**Hand-over after the visit: small six-axis robot arm**

The customer builds cells that load small machine tools and test stands. People now do this work, two shifts a day. They want a jointed arm with six driven axes, bolted to the floor of the cell. We expect to sell 500 a year.

**Work**
- Payload is 4 kg with the gripper, centred up to 40 mm ahead of the tool face and 30 mm off its axis.
- Reach is 610 mm from the base axis to the wrist centre.
- The base must turn at least 300°. Every axis must reach 250°/s.
- Repeatability is ±0.05 mm.
- An emergency stop can put 160 N on the tool face with the arm stretched out.

**Room**
- The foot must stand on no more than a 200 mm square, and the body must be no wider than 230 mm.
- The rear plug must end within 300 mm of the base axis.
- Two people lift the arm in, so 30 kg at most.
- Nothing loose may hang outside and catch on fixtures.

**Fits to**
- Mount: four M10 on a 150 mm square, and two 6 mm pins at (82, 63) and (−82, −63) mm from the centre.
- Tool: ISO 9409-1-31.5-4-M5.
- Cabinet: the customer's own, with 200 V servo drives and one 72-pole size 16B plug.
- Near the hand: four M5 air ports and a 12-pole M12 socket.

**Conditions**
- Dry and indoors, IP40.
- If power fails, the load must not drop. After a four-week shutdown the arm must still know its position.
- If the controls fail, the base, shoulder and elbow must be stopped mechanically without damage to the arm's structure.
- Five years between overhauls.

**Cost**
Works cost is €7,500 at most, without the cabinet.

**Maker**
A medium-sized machine builder with mills, lathes, sheet-metal work, welding and assembly. Regular suppliers cover castings, forgings, extrusions, plastics, rubber, printed parts, gears, grinding and finishing.

---

I start with the reach. I set the shoulder axis J2 40 mm ahead of the base axis J1, then 280 mm to the elbow J3 and 290 mm to the wrist J5. That adds up to 610 mm. The tool face stands 72 mm beyond J5, and the payload's centre up to 40 mm further out.

From J2, the tool face is 280 + 290 + 72 = 642 mm away and the payload's centre is 682 mm away. Held level, the payload asks 4 × 9.81 × 0.682 = 27 N m of J2. I estimate about 37 N m more for the links, so 64 N m in all. J3 needs about 25 N m. J5 needs 4 × 9.81 × 0.116 = 4.6 N m plus about 0.3 for the wrist itself. J6 sees only the sideways offset, 1.2 N m.

The tolerance picks the reducers. A planetary gearbox with 3 arcminutes of play moves the payload by 0.6 mm at this reach, six times the whole allowed band. Strain wave units have practically no play, so all six joints get one.

| Joint | Motor | Reducer | Rated / peak N m | °/s |
|---|---|---|---|---|
| J1 | 400 W | size 25, 80:1 | 63 / 137 | 375 |
| J2 | 400 W | size 25, 100:1 | 67 / 157 | 300 |
| J3 | 200 W | size 20, 80:1 | 34 / 74 | 375 |
| J4 | 100 W | size 17, 50:1 | 16 / 34 | 410 |
| J5 | 50 W | size 14, 100:1 | 5.4 / 19 | 410 |
| J6 | 50 W | size 14, 50:1 | 3.7 / 12 | 660 |

The motors could overload the reducers. At J2, 400 W at 3,000 rpm is 1.27 N m, or 127 N m after 100:1. The controller therefore has to hold the torques in the table. Sixteen M4 screws on a 57 mm circle carry J2. At 4.25 kN each and a friction of 0.15 they hold 290 N m, against the 157 N m peak.

**Six motors inside 230 mm**

The simplest joint puts the motor in line with its reducer. At J2 the reducer ends 71.5 mm from the middle plane, and a 116 mm motor behind it would end at 187.5 mm. With 98 mm on the other side, that makes 286 mm. So the J2 motor lies across the shoulder under the joint and drives through a toothed belt. J1, J3, J4 and J5 follow the same idea. J6 is driven directly, because its motor fits in the wrist. The widest place is then 200 mm, over the upper arm's covers.

J2, J3 and J5 sit in forks, with a second bearing opposite the reducer. An arm hung on one side would save three castings, but the reducer's bearing would then take the tilting moment of every sideways blow alone. The J2 output reaches 20 mm into a hub that has only 1 mm of play on each side, so it can't be assembled in a one-piece fork. The right cheek of each fork is therefore separate, on screws and two dowels. The support bearings float 0.5 mm from their shoulders, so they don't fight the reducers endwise.

The links are sand castings in A356 with 1.1° of draft and walls of about 4.5 mm, or 5 to 8 mm in the base. Milled from solid, the upper arm alone would start as a 126 × 140 × 397 mm block of nearly 19 kg. Die-casting tools for nine different castings are hard to recover from 500 arms a year. Sand patterns suit both the volume and the cost aim, and milling is kept to the places where something fits or needs room.

Covers are moulded in ABS, about 2 mm thick, and 3 mm for the flat battery hatch. On the side covers and the elbow cap, feet at the screws set the squeeze of a foam gasket from 1 to 0.7 mm. One forearm cover serves both sides, which saves a mould. Motor plates are laser-cut steel. Those at J1, J2, J3 and J5 have slots for 2 mm of belt adjustment, and a jack screw pulls the J4 plate.

**Letting the cables turn**

An outside cable loop would catch on fixtures, so the harness runs inside. At J1 and J4 it has to pass through the reducer, so those units are hollow. At J2 and J3 it goes through hollow stubs opposite the reducers. The units there are of the same hollow family, and J1 and J2 share one pulley. At J1 the 19.4 mm bundle passes a tube of 25 mm bore. At J4 a 14.5 mm bundle passes 16.5 mm. The tubes keep it off the fast input shafts. At the three forks, belts lie on the left and cables on the right.

The J5 unit is flat, to keep the forearm slim. The wrist's leads roll in a flat cassette on its cable side and go in through a hollow rotor. The J6 motor has flying leads that end at couplings in the forearm, so the wrist needs no plug.

All motors have spring-applied brakes and absolute encoders. Four lithium cells in the shoulder's heel keep the turn counts. At 0.4 mA, four weeks take 0.27 Ah, and one cell holds about 1.2 Ah.

**Stopping a runaway**

I estimate 83 J in a J1 run-on. That takes a urethane block 38° long at each end. If the blocks stood in the path of the 12 mm pin, with a fixed dog between them, they would leave about 265° of turn. So they lie in a channel below that path with a slider between them, and only the slider's dog stands up into it. That leaves ±170°. The force is about 10 kN.

J2 lands on urethane pads. J3 drives a screw head into a 5.6 cm³ block at each end, and 17 J spread over that is 3 J/cm³. J5 has a pin in a groove. J4 and J6 turn more than a full turn and rely on the controller.

**Building and servicing it**

Assembly runs from the base upward. The J1 to J3 reducers get their pulleys on the bench, and the five belt-driven motors their plates and pulleys. The harness is made up on the connector plate and its free end is fed through each joint as that is closed. The J4 belt is meshed with both pulleys on the bench, because nobody can see it in the elbow. The side covers and the elbow cap go on last. Zero notches at every joint take one key, which is stored on the J2 motor plate.

The J2, J3 and J5 belts are reached under the left covers, and J4's from behind, once the harness has been drawn back out of the forearm. A new J1 belt has to be passed over the connector plate and along the harness, which is slow. With its belt off, J2 or J3 has no brake and the arm can fall on the fitter. So the gripper comes off, and the arm is first driven to where it can't fall, with the wrist straight. For the J2 belt that is J2 at −100° and J3 at 0°: the upper arm points back, 10° below level, and sinks 0.7° onto its rear stop. For the J3 belt it is J2 at 50° and J3 at 40°: the forearm hangs straight down, with the tool face 148 mm above the floor. If a drive no longer runs, a hoist's sling has to hold both links first.

**Against the brief**

- Payload: met by calculation at J3 to J6, not yet shown at J2. J2 carries 64 of 67 N m, J3 25 of 34, J4 about 5 of 16 with the wrist bent, J5 4.9 of 5.4 and J6 1.2 of 3.7. J2 and J5 have little in hand. At J2 the 3 N m left hang on my estimate of 37 N m for the links, so that moment has to be worked out from the masses of the pieces. Above 40 N m, the links must get lighter or J2 needs a larger reducer. With 4 kg, the centre may go no further than 50 mm from the tool face.
- Reach: met, 610 mm.
- Base turn and speed: met by calculation, 340° and at least 300°/s. The motors run at 5,000 to 5,500 rpm.
- Repeatability: to be tested.
- 160 N at the tool face: the reducers hold it as a steady force. J2 sees 160 × 0.642 + 37 = 140 of 157 N m, J3 67 of 74, and J5 about 12 of 19. It is missed in a stop that hard at full reach, because the links have to slow down too. I estimate that this adds 60 N m at J2 and 20 N m at J3, which takes both past their peaks. In a sideways stop J1 passes its 137 too, with 160 × 0.682 = 109 N m plus at least 60 for the links. So the controller has to brake more gently there, and the stop circuit in the customer's cabinet must leave the drives live and the brakes released for 0.5 s. At its peak torque J1 stops in 2 × 83 / (6.5 × 137) = 0.19 s, and J2 takes about as long with the load pulling. For a power cut, the brakes' own jolt has to be worked out. The castings and bearings are to be tested.
- Room: met. The arm stands on a 176 mm square, with the motor room overhanging to the rear, clear of the floor. The body is 200 mm wide, and the plug with its gland ends 243 mm behind J1.
- Mass: 25 kg is my budget and the links add up to about 26 kg. Both are under 30 kg; to be weighed.
- Nothing loose outside: met on the bare arm, missed with a gripper. The cabinet's cable and the air supply lead away at the base, but the gripper's tubes and lead have to pass the wrist outside and must be tied close. J6 turns too far for that alone, so they need a guide on the forearm that takes up slack, and a smaller J6 range. How much of J3's range the guide takes has to be checked.
- Mount, tool, cabinet and hand connections: met as drawn, with M10 bolts on a 150 mm square, 6 mm pin holes at (82, 63) and (−82, −63) mm, the ISO 9409-1-31.5-4-M5 face, 200 V motors, a 72-pole size 16B connector, four M5 ports and a 12-pole M12 socket. A straight plug in the forearm's socket cuts J3 from −209°/+60° to −196°/+44°.
- IP40: to be tested. The battery hatch's rear corners are cut out round two stop pads, 3 mm clear so that these can bulge. With the roof's opening 3 mm longer, a slit about 1.7 mm wide would stay open beside each, and IP40 has to keep out a 1 mm wire. As it is, the roof runs on 1.4 mm under the hatch there.
- Power failure: all six axes have brakes; their holding is to be tested. Position over four weeks is met by calculation.
- Mechanical stops: fitted at base, shoulder and elbow; to be tested. Whether the castings take the stop forces, about 10 kN at J1, has to be worked out first. A hard J3 overrun with the forearm rolled can crack a forearm cover. The cover isn't part of the arm's structure, so the brief allows that, but it then has to be replaced.
- Five years: missed by the harness, my main doubt, and by the encoder cells; the rest is to be tested. It twists 190° in 240 mm at J4, about 790°/m, and 170° in 180 mm at J1, about 940°/m. That is well above what torsion cable is normally rated for, so I treat it as a wearing part. More free length doesn't fit at J4, because a longer elbow would hit the upper arm's cross tube with the arm stretched out. So the harness has to be changed between overhauls. A twist test must set how often, and the customer must accept that before release. The four cells last 4 × 1.2 Ah / 0.4 mA = 12,000 hours without mains. At two shifts on five days a week that is about two and a half years, so they have to be changed between overhauls. That misses the five years too, and the customer hasn't agreed to it yet.
- Cost: not costed, so the €7,500 isn't shown; suppliers' prices and the shop's hours have to be added up. Sand castings, the shared forearm cover, laser-cut plates and mostly standard motors serve it.

The model below has neither a guide for the gripper's leads nor a harness and cells that last five years. These three, the customer's stop circuit, the open sums for J2 and the stops, and the cost hold up its release.

design.py (build123d, millimetres) builds the pieces and their assembly, and ends with product, the parts list, where each made piece names the folder of its shop programs. Its other words: bodies: what moves as one, the first standing still; joins: how the copies of a body hold; joints: a tree, each at 0 in the pose drawn; couples: gears, screws, belts and cables; cables: drawn only; order: each copy with the way it comes from, and how far; show: about six seconds of the product at work; stands: false if it is held, hung or bolted down; mounted: what a wall, door or bench holds; part_of: the larger machine; yearly: how many are made in a year; spec: the ratings, loads, sizes and flows of such a product; drives: what moves each axis; tools: tool points with their payload. Part 1 of 5:

FILE: design.py
"""Six-axis robot arm, 4 kg at 610 mm: sand-cast links, moulded covers, six braked servos and six strain wave units.

Each link has its own frame: x forward, y to the robot's left, z up. The belts lie on the +y side, the cables on the -y side.
"""
import math
from functools import cache
from typing import NamedTuple

from build123d import *


# ---- Axes and pose
J2_HEIGHT, J2_AHEAD, ARM_LENGTH, J4_RISE, FOREARM_LENGTH, FLANGE_REACH = 330, 40, 280, 10, 290, 72
WAIST_TURN, ARM_LEAN, ELBOW_BEND = -62, -20, 20
J2_RANGE, J3_RANGE, J5_RANGE = (-100, 135), (-209, 60), (-120, 120)
AXIS, J2, J3, J4, J5 = (0, 0), (J2_AHEAD, J2_HEIGHT), (0, ARM_LENGTH), (0, J4_RISE), (FOREARM_LENGTH, 0)

# ---- Shop sizes
SLOPE = math.tan(math.radians(1.1))  # draft of patterns and moulds
STOCK, WALL, CAST_COVE, LEAD_IN = 2.5, 4.5, 2.2, 0.5  # machining stock, cast wall and the cove at its foot, chamfer of the seats
COVER_WALL, WELL_FLOOR, WELL_D, WELL_BOSS_D = 2, 2.3, 6.6, 10.4  # covers and their screw wells
GASKET, GASKET_FREE, GASKET_BAND, COVER_FOOT_D = 0.7, 1, 4, 6  # foam as clamped and as cut, its width, and the feet that set its squeeze
THICK_PLATE, THIN_PLATE, LID_SHEET, SHIM_SHEET = 4.76, 3.04, 1.52, 0.61  # stock sheet
PITCH, FINE_PITCH = {3: 0.5, 4: 0.7, 5: 0.8, 8: 1.25, 10: 1.5, 16: 1.5}, 1  # the M10 and M12 fittings have the fine one
CLEARANCE = {3: 3.4, 4: 4.5, 5: 5.5, 10: 11}
CAP_HEAD = {3: (5.5, 2.5), 4: (7, 3), 5: (8.5, 4), 10: (16, 8)}  # ISO 4762: head, key
LOW_HEAD = (16, 6, 7)  # DIN 7984 M10: head, height, key
BUTTON_HEAD = {3: (5.7, 1.65, 2), 4: (7.6, 2.2, 2.5)}  # ISO 7380: head, height, key
COVER_SCREW, COVER_WASHER = (3, 8), (6, 0.5)  # ISO 4762, with a captive washer to ISO 7092
SUNK_HEAD, SINK_D = 6.7, 6.8  # ISO 10642 M3 and its countersink
DOWEL_D, DOWEL_LENGTH, STANDOFF_STUD = 5, 12, 6
SLIP, RUN = 0.04, 0.1  # off the diameter of a pilot and of a running part
BOND, FLOAT, SNUG = 0.04, 0.03, 0.005  # play on the diameter of a bearing ring that is bonded, that floats, and that is clamped
END_FLOAT = 0.5  # between a support bearing and the shoulder of its journal
DOWEL_GRIP = 0.02  # a dowel's hole is so much under its size where it is pressed, and over where it slides
WASHER, WIDE_HOLE = (4.3, 9, 2), 6  # thick enough to bridge the wide holes that tension the J4 belt
NOTCH, NOTCH_DEPTH = (12, 4, 1.2), 4.5  # zero marks: at an axis's zero, the 4 mm key lies on 3 mm or more of flank on both sides of its joint
POWER_D, LIGHT_POWER_D, ENCODER_D, TOOL_LEAD_D, BACKUP_D, EARTH_D, AIR_D = 5.2, 3.8, 3.4, 4.4, 2, 2.2, 4  # leads and air tubes
WAIST_BUNDLE, SHOULDER_BUNDLE, ARM_BUNDLE, ELBOW_BUNDLE = 19.4, 18, 16, 14.5  # the harness, laid tight
LUG_D, LUG_THICK, LUG_LENGTH, LUG_BARREL, EARTH_THREAD = 8, 0.8, 12, (3.4, 5), 8.5  # ring terminal M4, and the depth of its thread
UP, DOWN = (Align.CENTER, Align.CENTER, Align.MIN), (Align.CENTER, Align.CENTER, Align.MAX)


def circle_of(centre, pcd, count, first=0):
    """The places on a bolt circle."""
    turns = [math.radians(first + 360 * k / count) for k in range(count)]
    return [(centre[0] + pcd / 2 * math.cos(t), centre[1] + pcd / 2 * math.sin(t)) for t in turns]


def both_sides(*places):
    """The places with their mirror images."""
    return [(u, side * v) for u, v in places for side in (1, -1)]


def spot(up, place, level, tilt=0):
    """A frame whose z points the way "up", at a level on that axis and a place on the two other axes."""
    origin, normal, k = list(place), [0, 0, 0], "XYZ".index(up[1])
    origin.insert(k, level)
    normal[k] = int(up[0] + "1")
    return Rot(0, tilt, 0) * Plane(origin, x_dir=(1, 0, 0) if k else (0, 1, 0), z_dir=normal).location


# ---- Bought drive units
class Hollow(NamedTuple):
    """A closed strain wave unit with a hollow input shaft. It seats on z = 0 and its output faces +z."""
    size: int
    ratio: int
    flange: float
    thick: float
    pcd: float
    screw: int
    body: float
    depth: float
    out_z: float
    out_d: float
    out_pcd: float
    out_count: int
    out_screw: int
    in_z: float
    in_d: float
    in_pcd: float
    shaft: float
    bore: float
    grams: tuple


class Servo(NamedTuple):
    """A 200 V servo motor with brake and absolute encoder. Its face lies on z = 0 and its shaft points to +z.

    Its outlet stands on the +x side of the encoder's cap, turned by an angle: 0 faces the shaft, 180 the rear.
    """
    size: str
    side: float
    corner: float
    pilot: float
    pcd: float
    screw: int
    shaft: float
    reach: float
    stator: float
    brake: float
    encoder: float
    cap: float
    outlet: float
    grams: tuple
    wired: bool = False


class Tooth(NamedTuple):
    """A round-tooth (HTD) profile: the belt's back and land from the pitch line, the pulley's groove, and the belt's tooth."""
    pitch: float
    back: float
    land: float
    depth: float
    groove_r: float
    tip_r: float
    height: float
    tooth_r: float
    root_r: float


class Plug(NamedTuple):
    """The nose of a crimp plug, and the mouth of its boot. No kind goes into the socket of another."""
    length: float
    width: float
    corner: float
    mouth: float


class Tube(NamedTuple):
    """A cable tube through a hollow unit: its link's web, its two diameters, its reach past the pulley and above the web, and its upper mouth."""
    unit: Hollow
    web: float
    bore: float
    shank: float
    past: float
    top: float
    flare: float


class Belt(NamedTuple):
    tooth: Tooth
    width: float
    length: float
    driver: int
    driven: int

    @property
    def radii(self):
        return [teeth * self.tooth.pitch / math.tau for teeth in (self.driver, self.driven)]

    @property
    def centres(self):
        r1, r2 = self.radii
        free = (self.length - math.pi * (r1 + r2)) / 4
        return free + math.sqrt(free ** 2 - (r1 - r2) ** 2 / 2)

    @property
    def slant(self):
        return math.asin((self.radii[0] - self.radii[1]) / self.centres)


UNIT_25 = Hollow(25, 80, 115, 9, 102, 4, 90, 27.5, 21, 76, 57, 12, 4, 33.5, 42, 35.5, 35, 29, (1420, 420, 200, 8))
J2_UNIT = UNIT_25._replace(ratio=100, out_count=16)  # by its output screws, neither size 25 unit fits the other's link
UNIT_20 = Hollow(20, 80, 95, 8, 84, 3, 74, 25.5, 19, 62, 46, 8, 4, 31.5, 34, 27.5, 26, 21, (932, 276, 120, 6))
UNIT_17 = Hollow(17, 50, 84, 7, 74, 3, 64, 28.5, 20, 54, 40, 12, 3, 35.5, 32, 25.5, 24, 19, (675, 200, 120, 5))
UNIT_SCREWS, PULLEY_SCREWS, PILOT, LIP_SEAL, OUTPUT_THREAD, SHORT_THREAD = 12, 6, 2.5, 4, 12, 8
# Flat strain wave unit, size 14, at J5 and J6, ordered with these bolt circles
FLAT_D, FLAT_RING, FLAT_LENGTH, FLAT_OUT_D, FLAT_OUT_BORE = 70, 10, 16, 54, 40
FLAT_PCD, FLAT_OUT_PCD, FLAT_SCREWS, FLAT_GRIP = 62, 47, 8, 5.5
CAM_FROM, CAM_TO, CAM_FLOOR, CAM_CAP, SHAFT_TAP = 0.5, 7.5, 3, 1.5, 6  # wave generators, their end walls at J5 and J6, and the thread in the shaft of J6
SERVO_FLAT = Servo("400 W flat", 80, 10, 70, 90, 5, 14, 30, 48, 24, 26, 46, -90, (870, 330, 400, 70))
SERVO_400 = Servo("400 W", 60, 7, 50, 70, 4, 14, 30, 58, 26, 32, 46, 180, (720, 270, 320, 60))
SERVO_200 = Servo("200 W", 60, 7, 50, 70, 4, 14, 30, 42, 26, 32, 46, -90, (480, 190, 320, 60))
SERVO_100 = Servo("100 W", 40, 8, 30, 46, 3, 8, 25, 52, 24, 24, 34, -90, (270, 80, 150, 35))
SERVO_50 = Servo("50 W", 40, 8, 30, 46, 3, 8, 16, 38, 24, 24, 34, 90, (190, 55, 150, 35))
SERVO_WIRED = SERVO_50._replace(size="50 W wired", outlet=0, wired=True)  # its leads are potted in its outlet, so the wrist holds no plug
SERVO_FLANGE, SHAFT_FLAT, KEY, KEY_PROUD = 6, 0.5, 5, 2
OUTLET_WIDTH, OUTLET_LENGTH, OUTLET_HEIGHT, OUTLET_PLACES = 24, 14, 10, (5, -7)  # the places are those of power and encoder
POTTED_HEIGHT, POTTED_PLACES = 7, (8, 2)
POWER_PLUG, ENCODER_PLUG, TOOL_PLUG = Plug(11, 6.3, 0.5, 6.4), Plug(8, 4, 0.5, 4.6), Plug(9.5, 4, 1, 5.4)  # two rows at 3, 2 and 1.5 mm pitch
PLUG_NOSE, PLUG_GRIP, PLUG_BOOT, PLUG_WALL, PLUG_LATCH, COUPLING_LENGTH = 6, 8, 10, 1, (3.4, 2.5), 17
HTD_5 = Tooth(5, 1.17, 0.57, 2.16, 1.6, 0.5, 2.06, 1.49, 0.43)
HTD_3 = Tooth(3, 0.8, 0.38, 1.28, 1, 0.28, 1.22, 0.87, 0.26)  # the grooves' bottoms suit stock cutters, for R 1.56 and R 0.91
J1_BELT, J2_BELT, J3_BELT = Belt(HTD_5, 9, 325, 34, 34), Belt(HTD_5, 9, 400, 34, 34), Belt(HTD_5, 9, 480, 30, 30)
J4_BELT, J5_BELT = Belt(HTD_3, 9, 201, 26, 42), Belt(HTD_3, 6, 300, 30, 24)
PULLEY_FACE, PULLEY_FLANGE, PULLEY_HUB, TENSION_TRAVEL = 10, 0.8, 6, 2
WINDOW_PLAY = 1  # between a motor, at either end of its travel, and its milled window; cored faces keep 2.5 away
J2_BEARING, J3_BEARING, J5_BEARING, INPUT_BEARING = (60, 78, 10), (50, 65, 7), (30, 37, 4), (8, 16, 5)

# ---- Base
FOOT, FOOT_HEIGHT, FOOT_CORNER, FOOT_RELIEF, RELIEF_WIDTH = 176, 11, 12, 3.6, 84
FOOT_BOLTS, BOLT_SEAT = both_sides((75, 75), (-75, 75)), 9.5
FOOT_DOWELS, FOOT_DOWEL_D = [(82, 63), (-82, -63)], 6  # H7, for two pins in the mount, so that the arm goes back to the same place
PAD_LENGTH, PAD_TOP, PAD_HOLES = 82, 19, [(-30, FOOT_HEIGHT), (30, FOOT_HEIGHT)]  # pads on both sides, tapped for shipping brackets
COLUMN_R, COLUMN_TOP, COLUMN_BLEND = 86, 168, 5
BOX_BACK, BOX_WIDTH, BOX_TOP, BOX_WALL = -147, 100, 160, 8
PANEL_AT, PANEL_SIZE, PANEL_WINDOW = (0, 85), (90, 142, 7), (76, 118, 22)  # connector plate
PANEL_SCREWS = [(y, PANEL_AT[1] + z) for y, z in both_sides((37, 62), (-37, 62))]
SOCKET_SCREWS, SOCKET_CUTOUT = both_sides((16, 51.5), (-16, 51.5)), (35, 86)  # size 16B rectangular connector, EN 175301-801
SOCKET_SIZE, SOCKET_FLANGE, SOCKET_HEIGHT, SOCKET_BACK, HOOD_HEIGHT, GLAND_HEIGHT = (43, 93), 4, 24, 6, 45, 22
UNION_BACK, UNION_HEX, UNION_NUT = 14, 12, 3
AIR_INLETS, EARTH_SCREW = both_sides((30, 14), (-30, 14)), (27, 34)
BASE_EARTH, BASE_EARTH_X = (-30, 124), -128
EARTH_LOOP, EARTH_LOOP_R = (-134, 7, 100), 11  # the middle of the bight in which the base's earth lead hangs, clear of the J1 pulley
J1_SEAT, DECK_UNDER, J1_MOTOR_FACE, J1_MOTOR = 153.5, 146, 108.5, (-J1_BELT.centres, 0)
PILLARS, PILLAR_THREAD, PILLAR_LENGTH = both_sides((-48, 47), (-31, 58)), 4, 35
MOTOR_WELL, BOTTOM_SIZE = (J1_MOTOR[0] - 1, 86, 86), (168, 52)  # middle, length, width of the well; square and corner of its plate
BOTTOM_SCREWS = circle_of(AXIS, 178, 4, 45)
# J1 stop: a pin under the turntable meets the dog of a slider, which lies in a channel between two urethane blocks.
# A run-on at full speed, load and reach (83 J) squeezes a block to half its length, at about 10 kN
J1_STOP_R, CHANNEL_WIDTH, CHANNEL_FLOOR, CHANNEL_DEPTH = 68, 17, 138, 18
SLIDER_SPAN, SLIDER_DOG, BLOCK_SPAN, BLOCK_WIDTH = 40, (15, 10, 30.5), 38, 12  # spans in degrees
STOP_PIN, STOP_PIN_TOP = (12, 30), 188
# Rear stop of J2: the head of an M10 screw runs into a urethane crescent, which is bonded in a pocket of the support cheek
STOP_SCREW, STOP_PAST = (10, 16), 0.7  # a buffer is met so many degrees past the range
BUFFER_THICK, BUFFER_HEIGHT, BUFFER_SPAN, BUFFER_TURN, BUFFER_POCKET = 8, 9.5, 110, -38, 10
BUFFER_D = CAP_HEAD[STOP_SCREW[0]][0] + 2 * BUFFER_THICK
# J3 stops: such a head, on a sleeve, runs square onto a block of 55 Shore D urethane. Each block lies in a blind channel of the cheek, under a keeper.
# A run-on at full speed and load (17 J, 3 J a cm3) shortens it by a quarter in 5.5 degrees, at about 5 kN
J3_BLOCK, J3_CHANNEL, J3_PAST, STOP_SLEEVE = (19, 22, 12), (20, 13.6), 0.3, (10.2, 16, 4)  # width, span and height; width and depth
KEEPER_SPAN, KEEPER_SCREW_TURN = 59, 8

# ---- Shoulder. An outline runs round circles (x, z, radius); a negative radius is a hollow.
SHOULDER = [(65, 186, 12), (99, 252, -28), (*J2, 64), (-70, 281, -55), (-67, 199, 25)]
TABLE_R, TABLE_UNDER, TABLE_TOP, SHOULDER_UNDER = 84, COLUMN_TOP + 1, 177, 174
POINTER, J1_NOTCH_R = (2.5, 10), 76  # the nib on the turntable that has the zero notch of J1
SHOULDER_GAP, SHOULDER_RIM, SHOULDER_HALF = 44, 66, 98
DOME_AT, DOME_ACROSS, DOME_UP = (15, 290), 320, 660  # crown of the shoulder covers and its two radii
SHOULDER_COVER_SCREWS = [(52, 385), (-8, 288), (72, 274), (69, 184), (-81, 188)]
ROOF_TOP, ROOF_OPENING, HATCH_TILT, HATCH_LEVEL, HATCH_THICK = 257, 37, -18, 231, 3
HATCH_AT, HATCH_SIZE, HATCH_SCREWS = (54.5, 0), (132, 85, 5), both_sides((-5, 18), (45, 29))  # in the tilted roof
HEEL_PADS, HEEL_PAD, HEEL_PAD_SLANT = both_sides((-7, 35)), (16, 16, 13.7), 7  # the cross tube lands on them as the rear stop of J2 is met
GUARD_FOLD, GUARD_BACK, GUARD_HEIGHT, GUARD_FOOT, GUARD_BENDS = 11, 1.5, 19, 4.5, (0.8, 1)  # the sheet between harness and J2 motor
GUARD_WIDTHS, GUARD_SLANT = (28, 42), (3, 10)  # of its blade and over its feet; where, up the slant, the blade begins and the feet end
SHOULDER_FLOOR, J2_MOTOR_FLOOR, J1_WEB, J1_SCREW_WEB, COLLAR_SEAT = 183, 181.5, 6, 4.5, 48
J2_MOTOR_FACE, J2_MOTOR = 58, (33, J2_HEIGHT - math.sqrt(J2_BELT.centres ** 2 - (J2_AHEAD - 33) ** 2))
J2_PLATE_SCREWS = [(-5, 193), (49, 254), (19, 254), (-5, 236)]
J2_CHEEK_SCREWS, J2_CHEEK_DOWELS = [(60, 188), (58, 244), (-14, 231), (-72, 201)], [(-34, 224), (45, 247)]
J2_MOTOR_WINDOW = [(*J2_MOTOR, 28), (3, 225, 7), (3, 205, 7)]  # in the support cheek, round the encoder and its plugs
J2_CABLE_WINDOW, J2_CLIP, J2_EARTH = (-25, 203), (18, 272), (52, 261)
CHEEK_FLOOR, CLIP_PAD, CLIP_ARM, CLIP_BAND, CLIP_WIDTH = 8, 13, 18, 1.4, 12
TRUNK_R, TIE_LEVEL, TIE_WIDTH = WAIST_BUNDLE / 2, 7, 3.6  # the harness where it is tied on each side of J1
BRACKET_ARM, BRACKET_FOOT, BRACKET_TONGUE, BRACKET_HEAD, BRACKET_HEIGHT, BEND_R = 30, (9, 21), 8, (3.5, 12), 13, 1.5
BRACKET_SCREWS, BRACKET_DROP = both_sides((-BRACKET_ARM, 6)), 40  # the lower bracket hangs on pillars, which gives J1 180 mm to twist
CELL_D, CELL_LENGTH, CELL_PITCH, CELLS_AT, POCKET_FLOOR = 14.5, 25, 16.5, (-47, 1), 3
CELL_PLACES = [(0, (k - 1.5) * CELL_PITCH) for k in range(4)]
POCKET_SIZE, POCKET_HEIGHT = (19, 69, 3), 18
CELL_FOAM, CELL_FOAM_AT = (15, 64, 20), (21.5, CELLS_AT[1])  # under the hatch, it presses the cells down
BOARD_AT, BOARD_SIZE, BOARD_HOLES, BOARD_HOLE, BOARD_LIFT = (-69, 4), (22, 58, 1.6), both_sides((7, 24.5)), 3.2, 8
CELL_SOCKETS, BACKUP_SOCKET = [(5, y) for y in (-15, -7.5, 7.5, 15)], (5, 0)
# Forward stop of J2: the hollow of the neck lands on a pad of 80 Shore A urethane, on the bevelled corner of the roof, at a mean lever of 48 mm.
# A run-on at full speed and load (44 J) squeezes it to half in 7 degrees, at 7.5 kN in the mean; the castings would meet after 8.4
STOP_PAD_AT, STOP_PAD_TILT, STOP_PAD_WIDTH, STOP_WALLS = (-80.5, 248.5), 30, 85, (6, 10)  # rear edge in the tilted frame; walls of roof and neck
STOP_PAD = [(0, 0), (18.5, 0), (18.5, 14.5), (12.5, 13.6), (6.5, 11.7), (0, 8.8)]

# ---- Upper arm, with J2 at its origin
TUBE_AT = (-22, 117)  # the cross tube
ARM = [(*TUBE_AT, 53.5), (158, 178, -135), (*J3, 52), (324, 130, 399.5)]
NECK = [(*AXIS, 64.5), (62, 92, -42), (-28, 116, 45)]
HUB_HALF, ARM_GAP, ARM_RIM, ARM_HALF = SHOULDER_GAP - 1, 50, 76, 100
CROTCH = [(-22, 103, 42), (-19, 126, 33), (-43, 120, 36), (-44, 95, 36)]  # the fork's bottom: a saddle, into which the forearm folds
CROTCH_ROUND, HORN_AT, HORN_R, ELBOW_SWING = 32, (-35, 110), 68, 92
ARM_BEVEL_FROM, ARM_BEVEL = 87, 25
ARM_COVER_SCREWS = [(23, 124), (-67.5, 139), (41, 263), (-44, 274)]
J2_STOP, J2_NOTCH_R, J3_NOTCH_R = (-54, 60), 57, 46.5
FOREARM_RELIEFS = [((-80, 196), 66, 12.5), ((47, 181), 70, 6)]  # hollows in the inside of the cheeks (place, diameter, depth), for the rolling forearm
J2_WEB, J3_WEB, J4_WEB = 8, 6, 6
J3_MOTOR_FACE, J3_MOTOR_X = 62, -27
J3_MOTOR = (J3_MOTOR_X, ARM_LENGTH - math.sqrt(J3_BELT.centres ** 2 - J3_MOTOR_X ** 2))
J3_PLATE_AT, J3_PLATE_SIZE = (-24, J3_MOTOR[1]), (72, 87, 28)
J3_PLATE_SCREWS = [(J3_PLATE_AT[0] + x, J3_PLATE_AT[1] + z) for x, z in both_sides((9, 36.5), (-9, 36.5))]
J3_CHEEK_SCREWS, J3_CHEEK_DOWELS = [(12, 98), (6, 148), (-48, 150), (-59, 104)], [(-22, 158), (-64, 122)]
J3_CABLE_WINDOW, J3_CLIP, J3_EARTH = (-22, 96), (-30, 182), (2, 169)

# ---- Elbow, with J3 at its origin. Rows: x, bottom, top, half width, fullness above and below (2 is round).
ELBOW_BACK, ELBOW_NOSE, ELBOW_HALF, BARREL_R = -52, 83, ARM_GAP - 1, 52
ELBOW = [(-100, -64, 56, 39, 4, 4), (ELBOW_BACK, -66, 58, 43, 4, 4), (0, -66, 58, 46, 3.2, 4), (36, -66, 58, 47, 2.5, 3.6),
         (50, -61, 58, 47, 2.3, 2.8), (68, -39, 58, 48, 2, 2), (76, -38, 58, 48, 2, 2), (ELBOW_NOSE + STOCK, -38, 58, 48, 2, 2)]
CAP = [(-20, -80, 10), (-20, 115, 10), (-77, 4, 18), (-70, -32, 25), (-58, -75, 15)]  # side view of the cap's slopes
CAP_SCREWS, CAP_SCALLOP = [(36, 34), (-36, 34), (35, -30), (-35, -30)], (3.6, 5, 10)  # the upper two wells open to the sides: two radii and their distance
CAP_TIE, CAP_COVE = (WELL_D / 2, 0.5, 10), COVER_WALL / 2  # the lower two wells' bosses taper into the side walls; the round at the foot of all four
J3_STOP, STOP_BOSS_D = (67, -9), 20
J4_NOTCH_R = 40
ELBOW_POST, ELBOW_POST_LENGTH, ELBOW_EARTH, ELBOW_PAD = (-32, 2), 15, (27, -4), -42
# The harness is tied to that post, turns in a free loop under the cap, and runs straight along J4: it has 240 mm in which to twist
ELBOW_TIES, ELBOW_TIE_TURN, LOOP_X = (6, 11), -68, -66
GUIDE_THICK, GUIDE_THROAT, GUIDE_FLARE = 10, 16, 6  # the bell mouth that keeps it off the turning rim of the forearm's tube
GUIDE_SCREWS, GUIDE_TONGUE = [(7, -11.5), (-7, -11.5)], (-12, 12, -26, -7, 4)  # it stands on a tongue of the J4 motor plate
GUIDE = [(*J4, 17), *[(*place, 5.5) for place in GUIDE_SCREWS[::-1]]]
J4_SEAT, J4_MOTOR_FACE, J4_MOTOR = 76, 20, (0, J4_RISE - J4_BELT.centres)
J4_PLATE_SCREWS, J4_PLATE_SIZE, JACK_SEAT = [(26.5, -48), (-26.5, -48)], (41, 41), -64.3  # a screw under the chin draws the plate down

# ---- Forearm, on the J4 axis above J3
FOREARM_ROOT, FORK_FROM, FORK_GAP, FOREARM_RIM, FOREARM_HALF = ELBOW_NOSE + 1, 229, 36, 44, 55
FORK_BOTTOM, FORK_RECESS, NOSE_RELIEF = FORK_FROM - 2.5, 26, (80, 110)  # room for the wrist's nose at the ends of J5: in the fork's bottom, and in both cheeks
FOREARM_CROWN = [(90, -37, 10), (135, 652, 700), (*J5, 38.5), (135, -652, 700), (90, 37, 10)]
FOREARM_SIDE = [(95, -31, 10), (135, 658, 700), (*J5, 37.5), (135, -658, 700), (95, 31, 10)]
FOREARM_FLAT = [(118, -8, 27), (150, 665, 700), (*J5, 24), (150, -665, 700), (118, 8, 27)]  # the cover's flat face
FOREARM_BEVEL_FROM = 51
FOREARM_COVER_SCREWS = [*both_sides((93, 33), (212, 34)), (FOREARM_LENGTH + 31.5, 0)]
PORT_X, PORT_TOP, PORT_UNDER, PORT_THREAD, BARB_HEIGHT = 130, 44, 33, 4, 8
AIR_PORTS, SIGNAL_PORT, PORT_FLAT = [(PORT_X, -5 + 9 * k) for k in range(4)], (PORT_X, -20), 22
# M12 socket to IEC 61076-2-101: the plug's M12 x 1 sleeve screws in round the 8.2 mm insert. The body has an M16 x 1.5 shank
SIGNAL_RING, SIGNAL_DEPTH, SIGNAL_THREAD, SIGNAL_SHANK, SIGNAL_HEX, SIGNAL_BODY = (8.2, 12), 9, 6.5, (16, 8), (18, 5), (15, 8)
J5_MOTOR_FACE, J5_MOTOR, J5_BELT_Y = 35, (FOREARM_LENGTH - J5_BELT.centres, 0), 48.2
ACCESS_D, ACCESS_CAP = 46, 8  # the hole through which a 250 mm driver reaches the J4 screws, and its cap
J5_PLATE_SCREWS = [(164, -25), (197, -25), (197, 25), (164, 25)]
LAP_FROM, J5_CHEEK_SCREWS, J5_CHEEK_DOWELS = 205, both_sides((222, 31.5), (210, 13)), both_sides((222, 11))
PULLEY_RECESS = (38, 0.6)  # inside the cover, over the J5 motor's pulley
FOREARM_WALL, FOREARM_EARTHS = 28, [(144, 6), (120, -27)]  # the milled inside of the drive wall
COUPLING_POST, POST_LENGTH, POST_TURN, COUPLING_Y = (143, -18), 60, 30, 2.2  # the pillar to which the couplings of the wrist's leads are tied
CASSETTE_R, CASSETTE_WALL, CASSETTE_BACK, CASSETTE_SEAT = 24.9, 1, 238, 41.5
CASSETTE = [(CASSETTE_BACK, 0, CASSETTE_R + CASSETTE_WALL), (222, 3 - CASSETTE_R - CASSETTE_WALL, 3), (*J5, CASSETTE_R + CASSETTE_WALL)]
CASSETTE_ROOM, CASSETTE_HEIGHT, CASSETTE_LUG, CASSETTE_ENTRY = 8, 9.2, 2, 6.4
SLEEVE_X, SLEEVE_LENGTH, SLEEVE_WALL = 219, 16, 0.5  # the soft sleeve by which the entry grips the leads, and which covers the plate's edge
J5_BEARING_TOP, ENTRY_Z = CASSETTE_SEAT - 0.3, CASSETTE_ENTRY / 2 - CASSETTE_R + 0.1
CASSETTE_SCREWS, GREASE_HOLES = both_sides((244, 30), (268, 30)), [(240, 0), (262, 0)]
ROTOR_FLANGE, ROTOR_PCD, ROTOR_BORE, ROTOR_END = 48, 40, 24, 49.7
ROTOR_WINDOW, WINDOW_TURN, WEDGE_CORE, WEDGE_SPAN, WEDGE_HEIGHT = 130, 135, 17.2, 190, 4  # the drum's window, and the wedge that holds the leads in its bore
J5_STOP_R, J5_STOP_GROOVE = 30.5, (6, 3.5)  # a pin in the support cheek runs in a groove of the wrist

# ---- Wrist, with J5 at its origin
WRIST_R, WRIST_HALF, NOSE_R, NOSE_END, TAIL_END = 38, FORK_GAP - 1, 36.5, 52, -39
NOSE_FLAT, J5_NOTCH_R, J6_NOTCHES = FORK_GAP, 33, [(32, 9), (22, 3.5)]  # the notches of J6, in nose and flange: radius and depth
TAIL_SIZE, TAIL_SCREWS, WRIST_CAP_HEIGHT, WRIST_EARTH = (62, 64, 12), [(0, 27), (0, -27)], 8, (-13, -25.6)
J5_SEAT, J6_SEAT, J6_MOTOR_FACE = WRIST_HALF - FLAT_RING, 49, 44
RING_SEAL, SPIGOT_SEAL, SEAL_CORD, SEAL_GROOVE = 52, 38.4, 1, (1.3, 0.8)
# Tool flange to ISO 9409-1-31.5-4-M5
TOOL_D, TOOL_PILOT, TOOL_STEP, TOOL_RECESS, TOOL_RECESS_DEPTH, TOOL_PCD, TOOL_SPIGOT = 55, 40, 2.5, 20, 4, 31.5, 4
TOOL_HOLLOW = (16, 3)  # over the hub of the wave generator
TOOL_BACK = J6_SEAT + FLAT_LENGTH - FLANGE_REACH
# The zero key: a bar that bridges the ring of J6 on two teeth, with a tab on its back for the other axes. Sizes are x and radius on the wrist
KEY_BAR, KEY_TEETH, KEY_TAB, KEY_THICK = (43.5, 71.5, 38, 46), [(43.5, 48.5, 33.2, 38), (66.5, 71.5, 23.2, 38)], (53, 62, 46, 54), NOTCH[1] - 0.02
KEY_HOLES, KEY_STOWED = [(50, 42), (65, 42)], (-48, 272)  # it is kept on the J2 motor plate
STUB_FLANGE, STUB_LIP, STUB_WALL, TUBE_COLLAR = 3, 9, 3, 2  # hollow stubs and cable tubes
WAIST_TUBE, FOREARM_TUBE = Tube(UNIT_25, J1_WEB, 25, 27.6, 4, TUBE_COLLAR, 1.5), Tube(UNIT_17, J4_WEB, 16.5, 18, 13, 10, 1)
NECK_R, TONGUE_EDGE = 10, -6  # the tongue of the forearm's tube, to which the harness is tied

# ---- The links' frames in the pose
BASE_FRAME = Location()
SHOULDER_FRAME = Rot(0, 0, WAIST_TURN)
ARM_FRAME = SHOULDER_FRAME * Pos(J2_AHEAD, 0, J2_HEIGHT) * Rot(0, ARM_LEAN, 0)
ELBOW_FRAME = ARM_FRAME * Pos(0, 0, ARM_LENGTH) * Rot(0, ELBOW_BEND, 0)
FOREARM_FRAME = ELBOW_FRAME * Pos(0, 0, J4_RISE)
WRIST_FRAME = FOREARM_FRAME * Pos(FOREARM_LENGTH, 0, 0)
TOOL_FRAME = WRIST_FRAME * Pos(FLANGE_REACH, 0, 0)
FRAMES = {"base": BASE_FRAME, "shoulder": SHOULDER_FRAME, "upper arm": ARM_FRAME, "elbow": ELBOW_FRAME,
          "forearm": FOREARM_FRAME, "wrist": WRIST_FRAME, "flange": TOOL_FRAME}


# ======================================================================== Shapes that many pieces use
def outline(circles, inset=0.0):
    """The taut line round circles (u, v, radius), anticlockwise, drawn in by inset."""
    ring = [(Vector(u, v), r - inset) for u, v, r in circles]
    normals = [math.atan2((b - a).Y, (b - a).X) - math.acos((ra - rb) / (b - a).length) for (a, ra), (b, rb) in zip(ring, ring[1:] + ring[:1])]
    arcs = []
    for k, (centre, r) in enumerate(ring):
        turn = (normals[k] - normals[k - 1]) % math.tau - (math.tau if r < 0 else 0)
        arcs.append([centre + Vector(math.cos(t), math.sin(t)) * r for t in (normals[k - 1], normals[k - 1] + turn / 2, normals[k])])
    return Wire([edge for a, b in zip(arcs, arcs[1:] + arcs[:1]) for edge in (Edge.make_three_point_arc(*a), Edge.make_line(a[2], b[0]))])


def oblong(u0, u1, v0, v1, r):
    """The circles of a rectangle with round corners."""
    return [(u0 + r, v0 + r, r), (u1 - r, v0 + r, r), (u1 - r, v1 - r, r), (u0 + r, v1 - r, r)]


def sector(r, width, span, corner):
    """A piece of a ring of mean radius r, with round corners and its middle on +x."""
    inner, outer = ([Vector(radius, 0).rotate(Axis.Z, side * span / 2) for side in (-1, 0, 1)] for radius in (r - width / 2, r + width / 2))
    face = Face(Wire([Edge.make_three_point_arc(*outer), Edge.make_line(outer[2], inner[2]), Edge.make_three_point_arc(*inner[::-1]), Edge.make_line(inner[0], outer[0])]))
    return face.fillet_2d(corner, face.vertices())


def swung(place, joint, angle):
    """Where a place on a link lies in the link before it, when their joint stands at an angle."""
    return tuple(Vector(joint) + Vector(place).rotate(Axis.Z, -angle))[:2]


def side_line(circles, y, inset=0.0):
    return Plane.XZ.offset(-y) * outline(circles, inset)


def slab(circles, *levels):
    """A side outline lofted across the robot through levels (y, inset)."""
    return Solid.make_loft([side_line(circles, y, inset) for y, inset in levels], ruled=True)


def drafted(circles, y0, y1, inset=0.0):
    """A side outline from y0 to y1, with draft from the middle plane."""
    return slab(circles, *[(y, inset + SLOPE * abs(y)) for y in ([y0, 0, y1] if y0 * y1 < 0 else [y0, y1])])


def tray(circles, floor, rim):
    """The hollow on the outside of a cheek, which widens toward its rim."""
    inset = WALL + SLOPE * abs(rim)
    foot, out = inset + 2 * SLOPE * abs(rim - floor), math.copysign(1, rim)
    return slab(circles, (floor, foot + CAST_COVE), (floor + out * CAST_COVE, foot), (rim + out * 2 * STOCK, inset))


def tower(circles, z0, z1):
    """A plan outline from z0 to z1, with draft from z0."""
    return Solid.make_loft([Pos(0, 0, z) * outline(circles, SLOPE * abs(z - z0)) for z in (z0, z1)], ruled=True)


def block(x0, x1, y0, y1, z0, z1):
    return Solid.make_box(x1 - x0, y1 - y0, z1 - z0, Plane((x0, y0, z0)))


def posts(up, places, d, top, root, slope=2 * SLOPE):
    """Round bosses of diameter d at the level top, which widen toward the level root."""
    height = abs(top - root)
    shape = Solid.make_cone(d / 2 + slope * height, d / 2, height) if slope else Solid.make_cylinder(d / 2, height)
    return [spot(up, place, root) * shape for place in places]


def rods(up, places, d, top, root):
    return posts(up, places, d, top, root, slope=0)


def section(x, bottom, top, half, above, below):
    """A full oval across the elbow, with draft on its top and bottom."""
    points = []
    for y, z in circle_of(AXIS, 2, 32, -90):
        n = below + (above - below) * (1 + max(-1, min(1, 2 * z))) / 2
        reach = (abs(y) ** n + abs(z) ** n) ** (-1 / n)
        points.append((x, half * y * reach, (top + bottom) / 2 + (top - bottom) / 2 * z * reach - SLOPE * half * abs(y) * z ** 3))
    return Wire([Edge.make_spline(points, periodic=True, parameters=list(range(len(points) + 1)))])


def hull(rows, x0, x1, inset=0.0):
    """A smooth body along x through rows, from x0 to x1."""
    def sizes(x):
        x = min(max(x, rows[0][0]), rows[-1][0])
        a, b = next((a, b) for a, b in zip(rows, rows[1:]) if x <= b[0])
        return [p + (q - p) * (x - a[0]) / (b[0] - a[0]) for p, q in zip(a[1:], b[1:])]

    count, wires = round((x1 - x0) / 8), []
    for x in (x0 + (x1 - x0) * k / count for k in range(count + 1)):
        bottom, top, half, above, below = (sum(near) / 3 for near in zip(sizes(x - 4), sizes(x), sizes(x + 4)))
        wires.append(section(x, bottom + inset, top - inset, half - inset, above, below))
    return Solid.make_loft(wires)


def lathed(*points):
    """A half section through points (radius, z), to revolve about z."""
    return Face(Wire.make_polygon([(r, 0, z) for r, z in points]))


class Cut(NamedTuple):
    """A machined feature, made from the side "up" at each of its places, from the level top to the level floor.

    face: all above the floor. pocket: size is length, width, corner. ring: size is inner and outer diameter. fan: the lower half of a ring.
    arc: size is mean radius, width, span, corner, and the angle of its middle.
    bore, seat (H7, with a lead-in), drill, ream, spot (flat bottom), sink (90 degrees): size is the diameter.
    tap: blind, threaded to the floor and drilled three pitches on. thread: tapped through.
    """
    kind: str
    note: str
    up: str
    places: list
    size: object
    top: float
    floor: float
    tilt: float = 0
    fine: bool = False

    @property
    def pitch(self):
        return FINE_PITCH if self.fine else PITCH[self.size]

    @property
    def depth(self):
        return abs(self.top - self.floor)


def cutter(cut):
    """What a feature takes away, with its mouth on z = 0."""
    with BuildPart() as tool:
        if cut.kind == "face":
            Box(1000, 1000, cut.depth, align=DOWN)
            Box(1000, 1000, 20, align=UP)
        elif cut.kind == "pocket":
            with BuildSketch():
                RectangleRounded(*cut.size)
            extrude(amount=-cut.depth)
        elif cut.kind == "arc":
            extrude(Rot(0, 0, cut.size[4]) * sector(*cut.size[:4]), amount=cut.depth, dir=(0, 0, -1))
        elif cut.kind in ("ring", "fan"):
            Cylinder(cut.size[1] / 2, cut.depth, align=DOWN)
            Hole(cut.size[0] / 2)
        elif cut.kind == "sink":
            Cone(cut.size / 2 - cut.depth, cut.size / 2, cut.depth, align=DOWN)
        else:
            Cylinder(cut.size / 2, cut.depth, align=DOWN)
        if cut.kind == "fan":
            split(bisect_by=Plane.XZ, keep=Keep.TOP if cut.up == "-Y" else Keep.BOTTOM)
        if cut.kind == "seat":
            Cone(cut.size / 2, cut.size / 2 + LEAD_IN, LEAD_IN, align=DOWN)
        if cut.kind == "tap":
            Cylinder((cut.size - cut.pitch) / 2, cut.depth + 3 * cut.pitch, align=DOWN)
    return tool.part


def machine(cuts):
    """Takes the features off the part that is being built, one after the other."""
    for cut in cuts:
        tool = cutter(cut)
        with Locations(*[spot(cut.up, place, cut.top, cut.tilt) for place in cut.places]):
            add(tool, mode=Mode.SUBTRACT, clean=False)


def faced(note, up, level):
    return Cut("face", note, up, [AXIS], None, level + int(up[0] + "1") * STOCK, level)


def zero_notch(up, joint, r, level, on_top=True, depth=NOTCH_DEPTH):
    """One half of an axis's zero mark, on top of its joint or in front of it, in to the radius r."""
    (length, width, corner), middle = NOTCH, r + NOTCH[0] / 2
    place, size = ((joint[0], joint[1] + middle), (width, length, corner)) if on_top else ((joint[0] + middle, joint[1]), NOTCH)
    return Cut("pocket", "zero notch", up, [place], size, level, level - int(up[0] + "1") * depth)


def earth_point(up, place, level):
    """A bare seat and a thread for an earth lug."""
    out = int(up[0] + "1")
    return [Cut("spot", "earth lug", up, [place], 14, level + out * STOCK, level), Cut("tap", "earth screw", up, [place], 4, level, level - out * EARTH_THREAD)]


def stop_thread(note, place, level, sleeve=0):
    return Cut("tap", note, "-Y", [place], STOP_SCREW[0], -level, STOP_SCREW[1] - sleeve + 2.5 - level)


def unit_screws(unit, centre):
    return circle_of(centre, unit.pcd, UNIT_SCREWS, 15)


def output_screws(unit, centre):
    return circle_of(centre, unit.out_pcd, unit.out_count)


def flat_screws(centre, pcd):
    return circle_of(centre, pcd, FLAT_SCREWS, 22.5)


def output_seat(unit, up, mouth, face, web):
    """The features of a link that sits on a hollow unit's output."""
    out = int(up[0] + "1")
    return [Cut("bore", "room for the reducer's body", up, [AXIS], unit.body + 2, mouth, face + out * PILOT),
            Cut("seat", "pilot of the reducer's output", up, [AXIS], unit.out_d, face + out * PILOT, face),
            Cut("drill", "output screws", up, output_screws(unit, AXIS), CLEARANCE[unit.out_screw], face, face - out * (web + STOCK))]


def tube_screws(unit):
    return circle_of(AXIS, unit.bore + 7, 2, 90)


def tube_seat(unit, up, face, web):
    """Room for the end of a hollow unit's input shaft, and the seat and threads of its cable tube."""
    out = int(up[0] + "1")
    floor, back = face - 1.5 * out, face - out * (web + STOCK)
    return [Cut("bore", "room for the hollow shaft", up, [AXIS], unit.shaft + 8, face, floor),
            Cut("seat", "cable tube", up, [AXIS], unit.bore, floor, face - out * (web + 1)),
            Cut("thread", "cable tube screws", up, tube_screws(unit), 3, floor, back)]


def window_core(servo, centre, y0, y1):
    (x, z), half = centre, servo.side / 2 + WINDOW_PLAY - STOCK
    return slab(oblong(x - half, x + half, z - half, z + half, servo.corner), (y0, 0), (y1, 0))


def window_cuts(servo, centre, facing, top, floor):
    """The window in which a motor slides to tension its belt, with a notch that lets its outlet through. The outlet's side faces across the travel."""
    (x, z), width, turn = centre, servo.side + 2 * WINDOW_PLAY, 1 if facing[0] else -1
    out = (servo.cap + OUTLET_HEIGHT) / 2 + 1.5 * WINDOW_PLAY
    notch = OUTLET_HEIGHT, (OUTLET_LENGTH if servo.outlet % 180 else OUTLET_WIDTH) + TENSION_TRAVEL + 4 * WINDOW_PLAY
    return [Cut("pocket", "window of the motor", "+Y", [centre], (*(width, width + TENSION_TRAVEL)[::turn], 7.2), top, floor),
            Cut("pocket", "notch for its outlet", "+Y", [(x + facing[0] * out, z + facing[1] * out)], (*notch[::turn], 3.2), top, floor)]


def hollow_pads(hollows, face):
    """The metal behind the hollows of a cheek whose inside lies at y = face."""
    side = math.copysign(1, face)
    return [post for place, d, depth in hollows for post in posts("+Y" if side > 0 else "-Y", [place], d + 2 * WALL, face + side * (depth + WALL), face)]


def hollow_cuts(note, hollows, face, reach=10):
    side = math.copysign(1, face)
    return [Cut("bore", note, "-Y" if side > 0 else "+Y", [place], d, face - side * reach, face + side * depth) for place, d, depth in hollows]


def cheek_fixing(level, screws, dowels, m):
    """Threads and dowel holes for a support cheek."""
    return [Cut("tap", "support cheek screws", "-Y", screws, m, -level, 2 * m - level),
            Cut("drill", "dowel holes", "-Y", dowels, DOWEL_D - 0.2, -level, 9 - level),
            Cut("ream", "dowel holes", "-Y", dowels, DOWEL_D - DOWEL_GRIP, -level, 7 - level)]


# ======================================================================== Castings
J1_OUT = J1_SEAT + UNIT_25.out_z
PILLAR_TOP = J1_MOTOR_FACE + THICK_PLATE + PILLAR_LENGTH
WELL_BACK = MOTOR_WELL[0] - MOTOR_WELL[1] / 2
CHANNEL_SPAN = SLIDER_SPAN + 2 * BLOCK_SPAN


@cache
def base_body():
    """The base as its pattern gives it: foot, column, connector box, and the open deck that carries J1. The column blends into box and foot."""
    foot = oblong(-FOOT / 2, FOOT / 2, -FOOT / 2, FOOT / 2, FOOT_CORNER)
    top_r, tongue = COLUMN_R - SLOPE * (COLUMN_TOP - FOOT_HEIGHT), MOTOR_WELL[2] / 2 + WALL
    column = posts("+Z", [AXIS], 2 * top_r, COLUMN_TOP + STOCK, FOOT_HEIGHT, SLOPE)
    with BuildPart() as cove:
        add(column + rods("+Z", [AXIS], 2 * FOOT, FOOT_HEIGHT, 0))
        fillet(cove.edges().filter_by(GeomType.CIRCLE).group_by(Axis.Z)[1].sort_by(SortBy.RADIUS)[0], COLUMN_BLEND)
        add(tower(foot, FOOT_HEIGHT, PAD_TOP), mode=Mode.INTERSECT)
    with BuildPart() as body:
        add(tower(oblong(BOX_BACK - 2 * STOCK, 0, -BOX_WIDTH / 2, BOX_WIDTH / 2, 9), FOOT_HEIGHT, BOX_TOP))
        fillet(body.edges().group_by(Axis.Z)[-1], 4)
        add(column)
        fillet(body.edges(Select.NEW).filter_by_position(Axis.Z, PAD_TOP, COLUMN_TOP), COLUMN_BLEND)
        add([tower(foot, FOOT_HEIGHT, -STOCK), tower(oblong(WELL_BACK - WALL, 0, -tongue, tongue, 12), FOOT_HEIGHT, FOOT_RELIEF - STOCK)])
        add(tower(oblong(-PAD_LENGTH / 2, PAD_LENGTH / 2, -FOOT / 2, FOOT / 2, 3), FOOT_HEIGHT, PAD_TOP))
        add(cove.part)
        add(posts("-Z", [AXIS], 2 * (top_r - 5.5), J1_SEAT + STOCK, COLUMN_TOP + 2 * STOCK), mode=Mode.SUBTRACT)
    return body.part


@cache
def base_room():
    """The cored inside of column and box."""
    half, well = BOX_WIDTH / 2 - 5, MOTOR_WELL[2] / 2
    with BuildPart() as room:
        add(posts("+Z", [AXIS], 2 * (COLUMN_R - 7.5), DECK_UNDER, -STOCK, SLOPE))
        add([block(-PAD_LENGTH / 2, PAD_LENGTH / 2, y, y + 19, FOOT_RELIEF - STOCK, PAD_TOP) for y in (-FOOT / 2, FOOT / 2 - 19)], mode=Mode.SUBTRACT)
        add(tower(oblong(BOX_BACK + BOX_WALL, 0, -half, half, 6), FOOT_HEIGHT + 5, DECK_UNDER))
        add(block(BASE_EARTH_X - STOCK, BASE_EARTH_X + 14, -half, BASE_EARTH[0] + 4.5, BASE_EARTH[1] - 4.5, BASE_EARTH[1] + 4.5), mode=Mode.SUBTRACT)
        extrude(Pos(0, 0, CHANNEL_FLOOR - WALL) * sector(J1_STOP_R + 2, CHANNEL_WIDTH + 2 * WALL + 4, CHANNEL_SPAN + 20, 4), amount=CHANNEL_DEPTH, dir=(0, 0, 1), mode=Mode.SUBTRACT)
        add(tower(oblong(BOX_BACK + BOX_WALL + 3, -COLUMN_R, 3 - half, half - 3, 4), DECK_UNDER, BOX_TOP - 5))
        add(tower(oblong(WELL_BACK, 0, -well, well, 7), -STOCK, FOOT_HEIGHT + 10))
        add(rods("+Z", [AXIS], UNIT_25.body - 2 * STOCK, J1_SEAT + STOCK, DECK_UNDER))
        with BuildSketch(Plane(spot("-X", PANEL_AT, BOX_BACK + 2 * BOX_WALL))):
            RectangleRounded(*PANEL_WINDOW)
        extrude(amount=3 * BOX_WALL)
    return room.part

BASE_CUTS = [
    faced("four feet", "-Z", 0),
    Cut("pocket", "relief between the feet, lengthwise", "-Z", [(-10, 0)], (FOOT + 44, RELIEF_WIDTH, 10), -STOCK, FOOT_RELIEF),
    Cut("pocket", "relief between the feet, across", "-Z", [AXIS], (RELIEF_WIDTH, FOOT + 24, 10), -STOCK, FOOT_RELIEF),
    Cut("pocket", "seat of the bottom plate", "-Z", [AXIS], (BOTTOM_SIZE[0] + 2, BOTTOM_SIZE[0] + 2, BOTTOM_SIZE[1] + 1), 0, FOOT_RELIEF),
    Cut("pocket", "seat of its tail", "-Z", [(MOTOR_WELL[0], 0)], (MOTOR_WELL[1] + 12, MOTOR_WELL[2] + 12, 10), 0, FOOT_RELIEF),
    Cut("drill", "foot bolts", "-Z", FOOT_BOLTS, CLEARANCE[10], 0, FOOT_HEIGHT),
    Cut("drill", "locating pins", "-Z", FOOT_DOWELS, FOOT_DOWEL_D - 0.2, 0, 7.5),
    Cut("ream", "locating pins", "-Z", FOOT_DOWELS, FOOT_DOWEL_D, 0, 6.5),
    Cut("tap", "bottom plate screws", "-Z", BOTTOM_SCREWS, 3, FOOT_RELIEF, FOOT_RELIEF + 4.5),
    Cut("spot", "seats of the motor pillars", "-Z", PILLARS, 16, DECK_UNDER, PILLAR_TOP),
    faced("rim", "+Z", COLUMN_TOP),
    Cut("bore", "seat of the J1 reducer's flange", "+Z", [AXIS], UNIT_25.flange + 2, J1_SEAT + STOCK, J1_SEAT),
    Cut("seat", "J1 reducer", "+Z", [AXIS], UNIT_25.body, J1_SEAT, DECK_UNDER - 1),
    Cut("spot", "seats of the foot bolts", "+Z", FOOT_BOLTS, 18, FOOT_HEIGHT, BOLT_SEAT),
    Cut("arc", "channel of the J1 stop", "+Z", [AXIS], (J1_STOP_R, CHANNEL_WIDTH, CHANNEL_SPAN, 5, 0), CHANNEL_FLOOR + CHANNEL_DEPTH, CHANNEL_FLOOR),
    zero_notch("+Z", AXIS, J1_NOTCH_R, COLUMN_TOP, on_top=False),
    Cut("thread", "J1 reducer screws", "+Z", unit_screws(UNIT_25, AXIS), 4, J1_SEAT, DECK_UNDER),
    Cut("thread", "motor pillars", "+Z", PILLARS, PILLAR_THREAD, J1_SEAT + STOCK, PILLAR_TOP),
    faced("seat of the connector plate", "-X", BOX_BACK),
    Cut("thread", "connector plate screws", "-X", PANEL_SCREWS, 4, BOX_BACK, BOX_BACK + BOX_WALL + 3),
    *earth_point("-X", BASE_EARTH, BASE_EARTH_X),
]
PAD_TAPS = [Cut("tap", "shipping brackets", up, PAD_HOLES, 8, side * FOOT / 2, side * (FOOT / 2 - 10)) for up, side in (("+Y", 1), ("-Y", -1))]


def make_base():
    with BuildPart() as base:
        add(base_body())
        add(base_room(), mode=Mode.SUBTRACT)
        machine(BASE_CUTS + PAD_TAPS)
    return base.part


def over_roof(rise, y0, y1):
    """All above the shoulder's roof, which falls to the rear to clear the upper arm, and to the front under the stop pad."""
    slope = Rot(0, HATCH_TILT, 0) * block(-150, 250, y0, y1, HATCH_LEVEL + rise, 500)
    bevel = Rot(0, STOP_PAD_TILT, 0) * block(STOP_PAD_AT[0] - 20, 0, y0, y1, STOP_PAD_AT[1] + (rise if rise > 0 else -STOP_WALLS[0]), 320)
    return slope + block(0, 150, y0, y1, ROOF_TOP + rise, 420) + bevel


@cache
def shoulder_body():
    """Turntable, motor room and drive cheek, with the fork's gap still full."""
    floor, rim = SHOULDER_GAP + 1 + WALL, SHOULDER_RIM + STOCK
    with BuildPart() as hollow:  # belt room under the cover
        add(tray(SHOULDER, floor, SHOULDER_RIM))
        add(posts("+Y", [J2], 124, SHOULDER_GAP + 11, floor), mode=Mode.SUBTRACT)
        add(slab(oblong(-13, 80, 170, 275, 8), (floor, 0), (J2_MOTOR_FACE + STOCK, 0.5)), mode=Mode.SUBTRACT)
        add(posts("+Y", SHOULDER_COVER_SCREWS, 9, rim + 2 * STOCK, floor), mode=Mode.SUBTRACT)
    with BuildPart() as body:
        revolve(lathed((0, 0), (TABLE_R, 0), (TABLE_R, TABLE_TOP), (TABLE_R - 14, TABLE_TOP + 7), (0, TABLE_TOP + 16)), Axis.Z)
        add(drafted(oblong(-100, 100, TABLE_UNDER - 4, J2_HEIGHT, 5), -100, 100), mode=Mode.INTERSECT)
        add(slab(SHOULDER, (rim, WALL), (100, 3)), mode=Mode.SUBTRACT)
        add(drafted(SHOULDER, -SHOULDER_GAP - STOCK, rim))
        add(drafted(oblong(TABLE_R - 8, TABLE_R + POINTER[0], TABLE_UNDER - STOCK, TABLE_TOP - 1, 1), -POINTER[1] / 2, POINTER[1] / 2))
        add(hollow.part, mode=Mode.SUBTRACT)
    return body.part


@cache
def shoulder_room():
    """The cored gap of the fork, the motor room under it and their openings."""
    end, inner = -SHOULDER_GAP - STOCK, SHOULDER_GAP + 1
    with BuildPart() as gap:
        add(over_roof(STOCK, end, inner))
        add(rods("-Y", [J2], 132, SHOULDER_GAP - STOCK, inner), mode=Mode.SUBTRACT)
    with BuildPart() as room:
        add(slab(SHOULDER, (end, WALL + 1), (inner, WALL + 1)))
        add([over_roof(-5, end, inner), block(-100, 100, end, inner, 0, SHOULDER_FLOOR)], mode=Mode.SUBTRACT)
        add([spot("+Z", place, HATCH_LEVEL, HATCH_TILT) * block(-15, HEEL_PAD[0] / 2, -13, 13, -15, STOCK) for place in HEEL_PADS], mode=Mode.SUBTRACT)
        add(tower(oblong(-67, 35, -ROOF_OPENING, ROOF_OPENING, 6), 262, 200))  # its rear edge lies under the hatch, also beside the heel pads
        ear = Solid.make_box(12, 20, 20, Plane((-6, -6, -10)))
        add([spot("+Z", place, HATCH_LEVEL, HATCH_TILT) * Rot(0, 0, 180 * (place[1] < 0)) * ear for place in HATCH_SCREWS], mode=Mode.SUBTRACT)
        add(rods("+Y", J2_CHEEK_SCREWS[:3], 19, -29, end) + rods("+Y", J2_CHEEK_DOWELS, 12, -32, end), mode=Mode.SUBTRACT)
        add(block(-100, J2_CHEEK_SCREWS[3][0] + 7, end, -27, J2_CHEEK_SCREWS[3][1] - 7, J2_CHEEK_SCREWS[3][1] + 7), mode=Mode.SUBTRACT)
        add(block(-100, 10.5 - J1_STOP_R, -15, 15, TABLE_UNDER, STOP_PIN_TOP), mode=Mode.SUBTRACT)
        add(gap.part)
        add(rods("+Y", [J2], UNIT_25.body - 2 * STOCK, SHOULDER_RIM, 0))
        add(window_core(SERVO_400, J2_MOTOR, inner, SHOULDER_RIM))
        add(slab(oblong(J2_MOTOR[0] - 24, J2_MOTOR[0] + 24, J2_MOTOR_FLOOR, J2_MOTOR[1], 2), (-29, 0), (inner, 0)) - rods("+Z", [AXIS], COLLAR_SEAT - 2, SHOULDER_FLOOR, J1_OUT)[0])
    return room.part


SHOULDER_CUTS = [
    Cut("pocket", "rim of the drive cheek", "+Y", [(5, SHOULDER_UNDER + 115)], (224, 230, 10), TABLE_R, SHOULDER_RIM),
    Cut("pocket", "seat of the J2 motor plate", "+Y", [(25.5, 223)], (78, 80, 6), SHOULDER_RIM, J2_MOTOR_FACE),
    *window_cuts(SERVO_400, J2_MOTOR, (-1, 0), J2_MOTOR_FACE, ROOF_OPENING - STOCK),
    Cut("tap", "J2 motor plate screws", "+Y", J2_PLATE_SCREWS, 4, J2_MOTOR_FACE, J2_MOTOR_FACE - 8.5),
    Cut("tap", "cover screws", "+Y", SHOULDER_COVER_SCREWS, 3, SHOULDER_RIM, SHOULDER_RIM - 6),
    Cut("pocket", "face for the support cheek", "-Y", [(-8, SHOULDER_UNDER + 47)], (196, 96, 10), -TABLE_R, -SHOULDER_GAP),
    Cut("pocket", "seat of the hatch", "-Y", [(HATCH_AT[0], HATCH_LEVEL + 10)], (170, 20, 9.6), -SHOULDER_GAP, SHOULDER_GAP, HATCH_TILT),
    Cut("pocket", "ridge of the roof", "-Y", [(J2_AHEAD + 10, ROOF_TOP + 10)], (44, 20, 9.6), -SHOULDER_GAP, SHOULDER_GAP),
    Cut("pocket", "seat of the stop pad", "-Y", [(STOP_PAD_AT[0] + 9, STOP_PAD_AT[1] + 10)], (50, 20, 9.6), -SHOULDER_GAP, SHOULDER_GAP, STOP_PAD_TILT),
    Cut("bore", "seat of the J2 reducer's flange", "-Y", [J2], 134, SHOULDER_GAP - STOCK, SHOULDER_GAP),
    Cut("seat", "J2 reducer", "-Y", [J2], UNIT_25.body, SHOULDER_GAP, SHOULDER_GAP + 12),
    Cut("thread", "J2 reducer screws", "-Y", unit_screws(UNIT_25, J2), 4, SHOULDER_GAP, SHOULDER_GAP + 11),
    *cheek_fixing(SHOULDER_GAP, J2_CHEEK_SCREWS, J2_CHEEK_DOWELS, 5),
    zero_notch("-Y", J2, J2_NOTCH_R, SHOULDER_GAP, on_top=False),
    faced("underside of the turntable", "-Z", TABLE_UNDER),
    *output_seat(UNIT_25, "-Z", TABLE_UNDER, J1_OUT, J1_WEB),
    *tube_seat(UNIT_25, "-Z", J1_OUT, J1_WEB),
    Cut("drill", "J1 stop pin", "-Z", [(-J1_STOP_R, 0)], STOP_PIN[0] - 0.2, TABLE_UNDER, STOP_PIN_TOP),
    Cut("ream", "J1 stop pin", "-Z", [(-J1_STOP_R, 0)], STOP_PIN[0] - DOWEL_GRIP, TABLE_UNDER, STOP_PIN_TOP),
    zero_notch("-Z", AXIS, J1_NOTCH_R, TABLE_UNDER, on_top=False),
    Cut("thread", "battery pocket screws", "-Z", [(CELLS_AT[0], CELLS_AT[1] + y) for _, y in CELL_PLACES[::3]], 3, TABLE_UNDER, SHOULDER_FLOOR),
    Cut("thread", "board standoffs", "-Z", [(BOARD_AT[0] + x, BOARD_AT[1] + y) for x, y in BOARD_HOLES], 3, TABLE_UNDER, SHOULDER_FLOOR),
    Cut("spot", "J1 output screws", "+Z", output_screws(UNIT_25, AXIS), 8.2, SHOULDER_FLOOR, J1_OUT + J1_SCREW_WEB),
    Cut("spot", "collar of the cable tube", "+Z", [AXIS], COLLAR_SEAT, SHOULDER_FLOOR, J1_OUT + J1_WEB),
    Cut("tap", "hatch screws", "+Z", HATCH_SCREWS, 3, HATCH_LEVEL, HATCH_LEVEL - 6, HATCH_TILT),
]


def make_shoulder():
    with BuildPart() as shoulder:
        add(shoulder_body())
        add(shoulder_room(), mode=Mode.SUBTRACT)
        machine(SHOULDER_CUTS)
    return shoulder.part


def stub_pilot(bearing):
    return bearing[0] + 4


def stub_screws(bearing, centre):
    return circle_of(centre, stub_pilot(bearing) + STUB_LIP, 4, 45)


def clip_screw(clip):
    return [(clip[0] + CLIP_ARM, clip[1])]
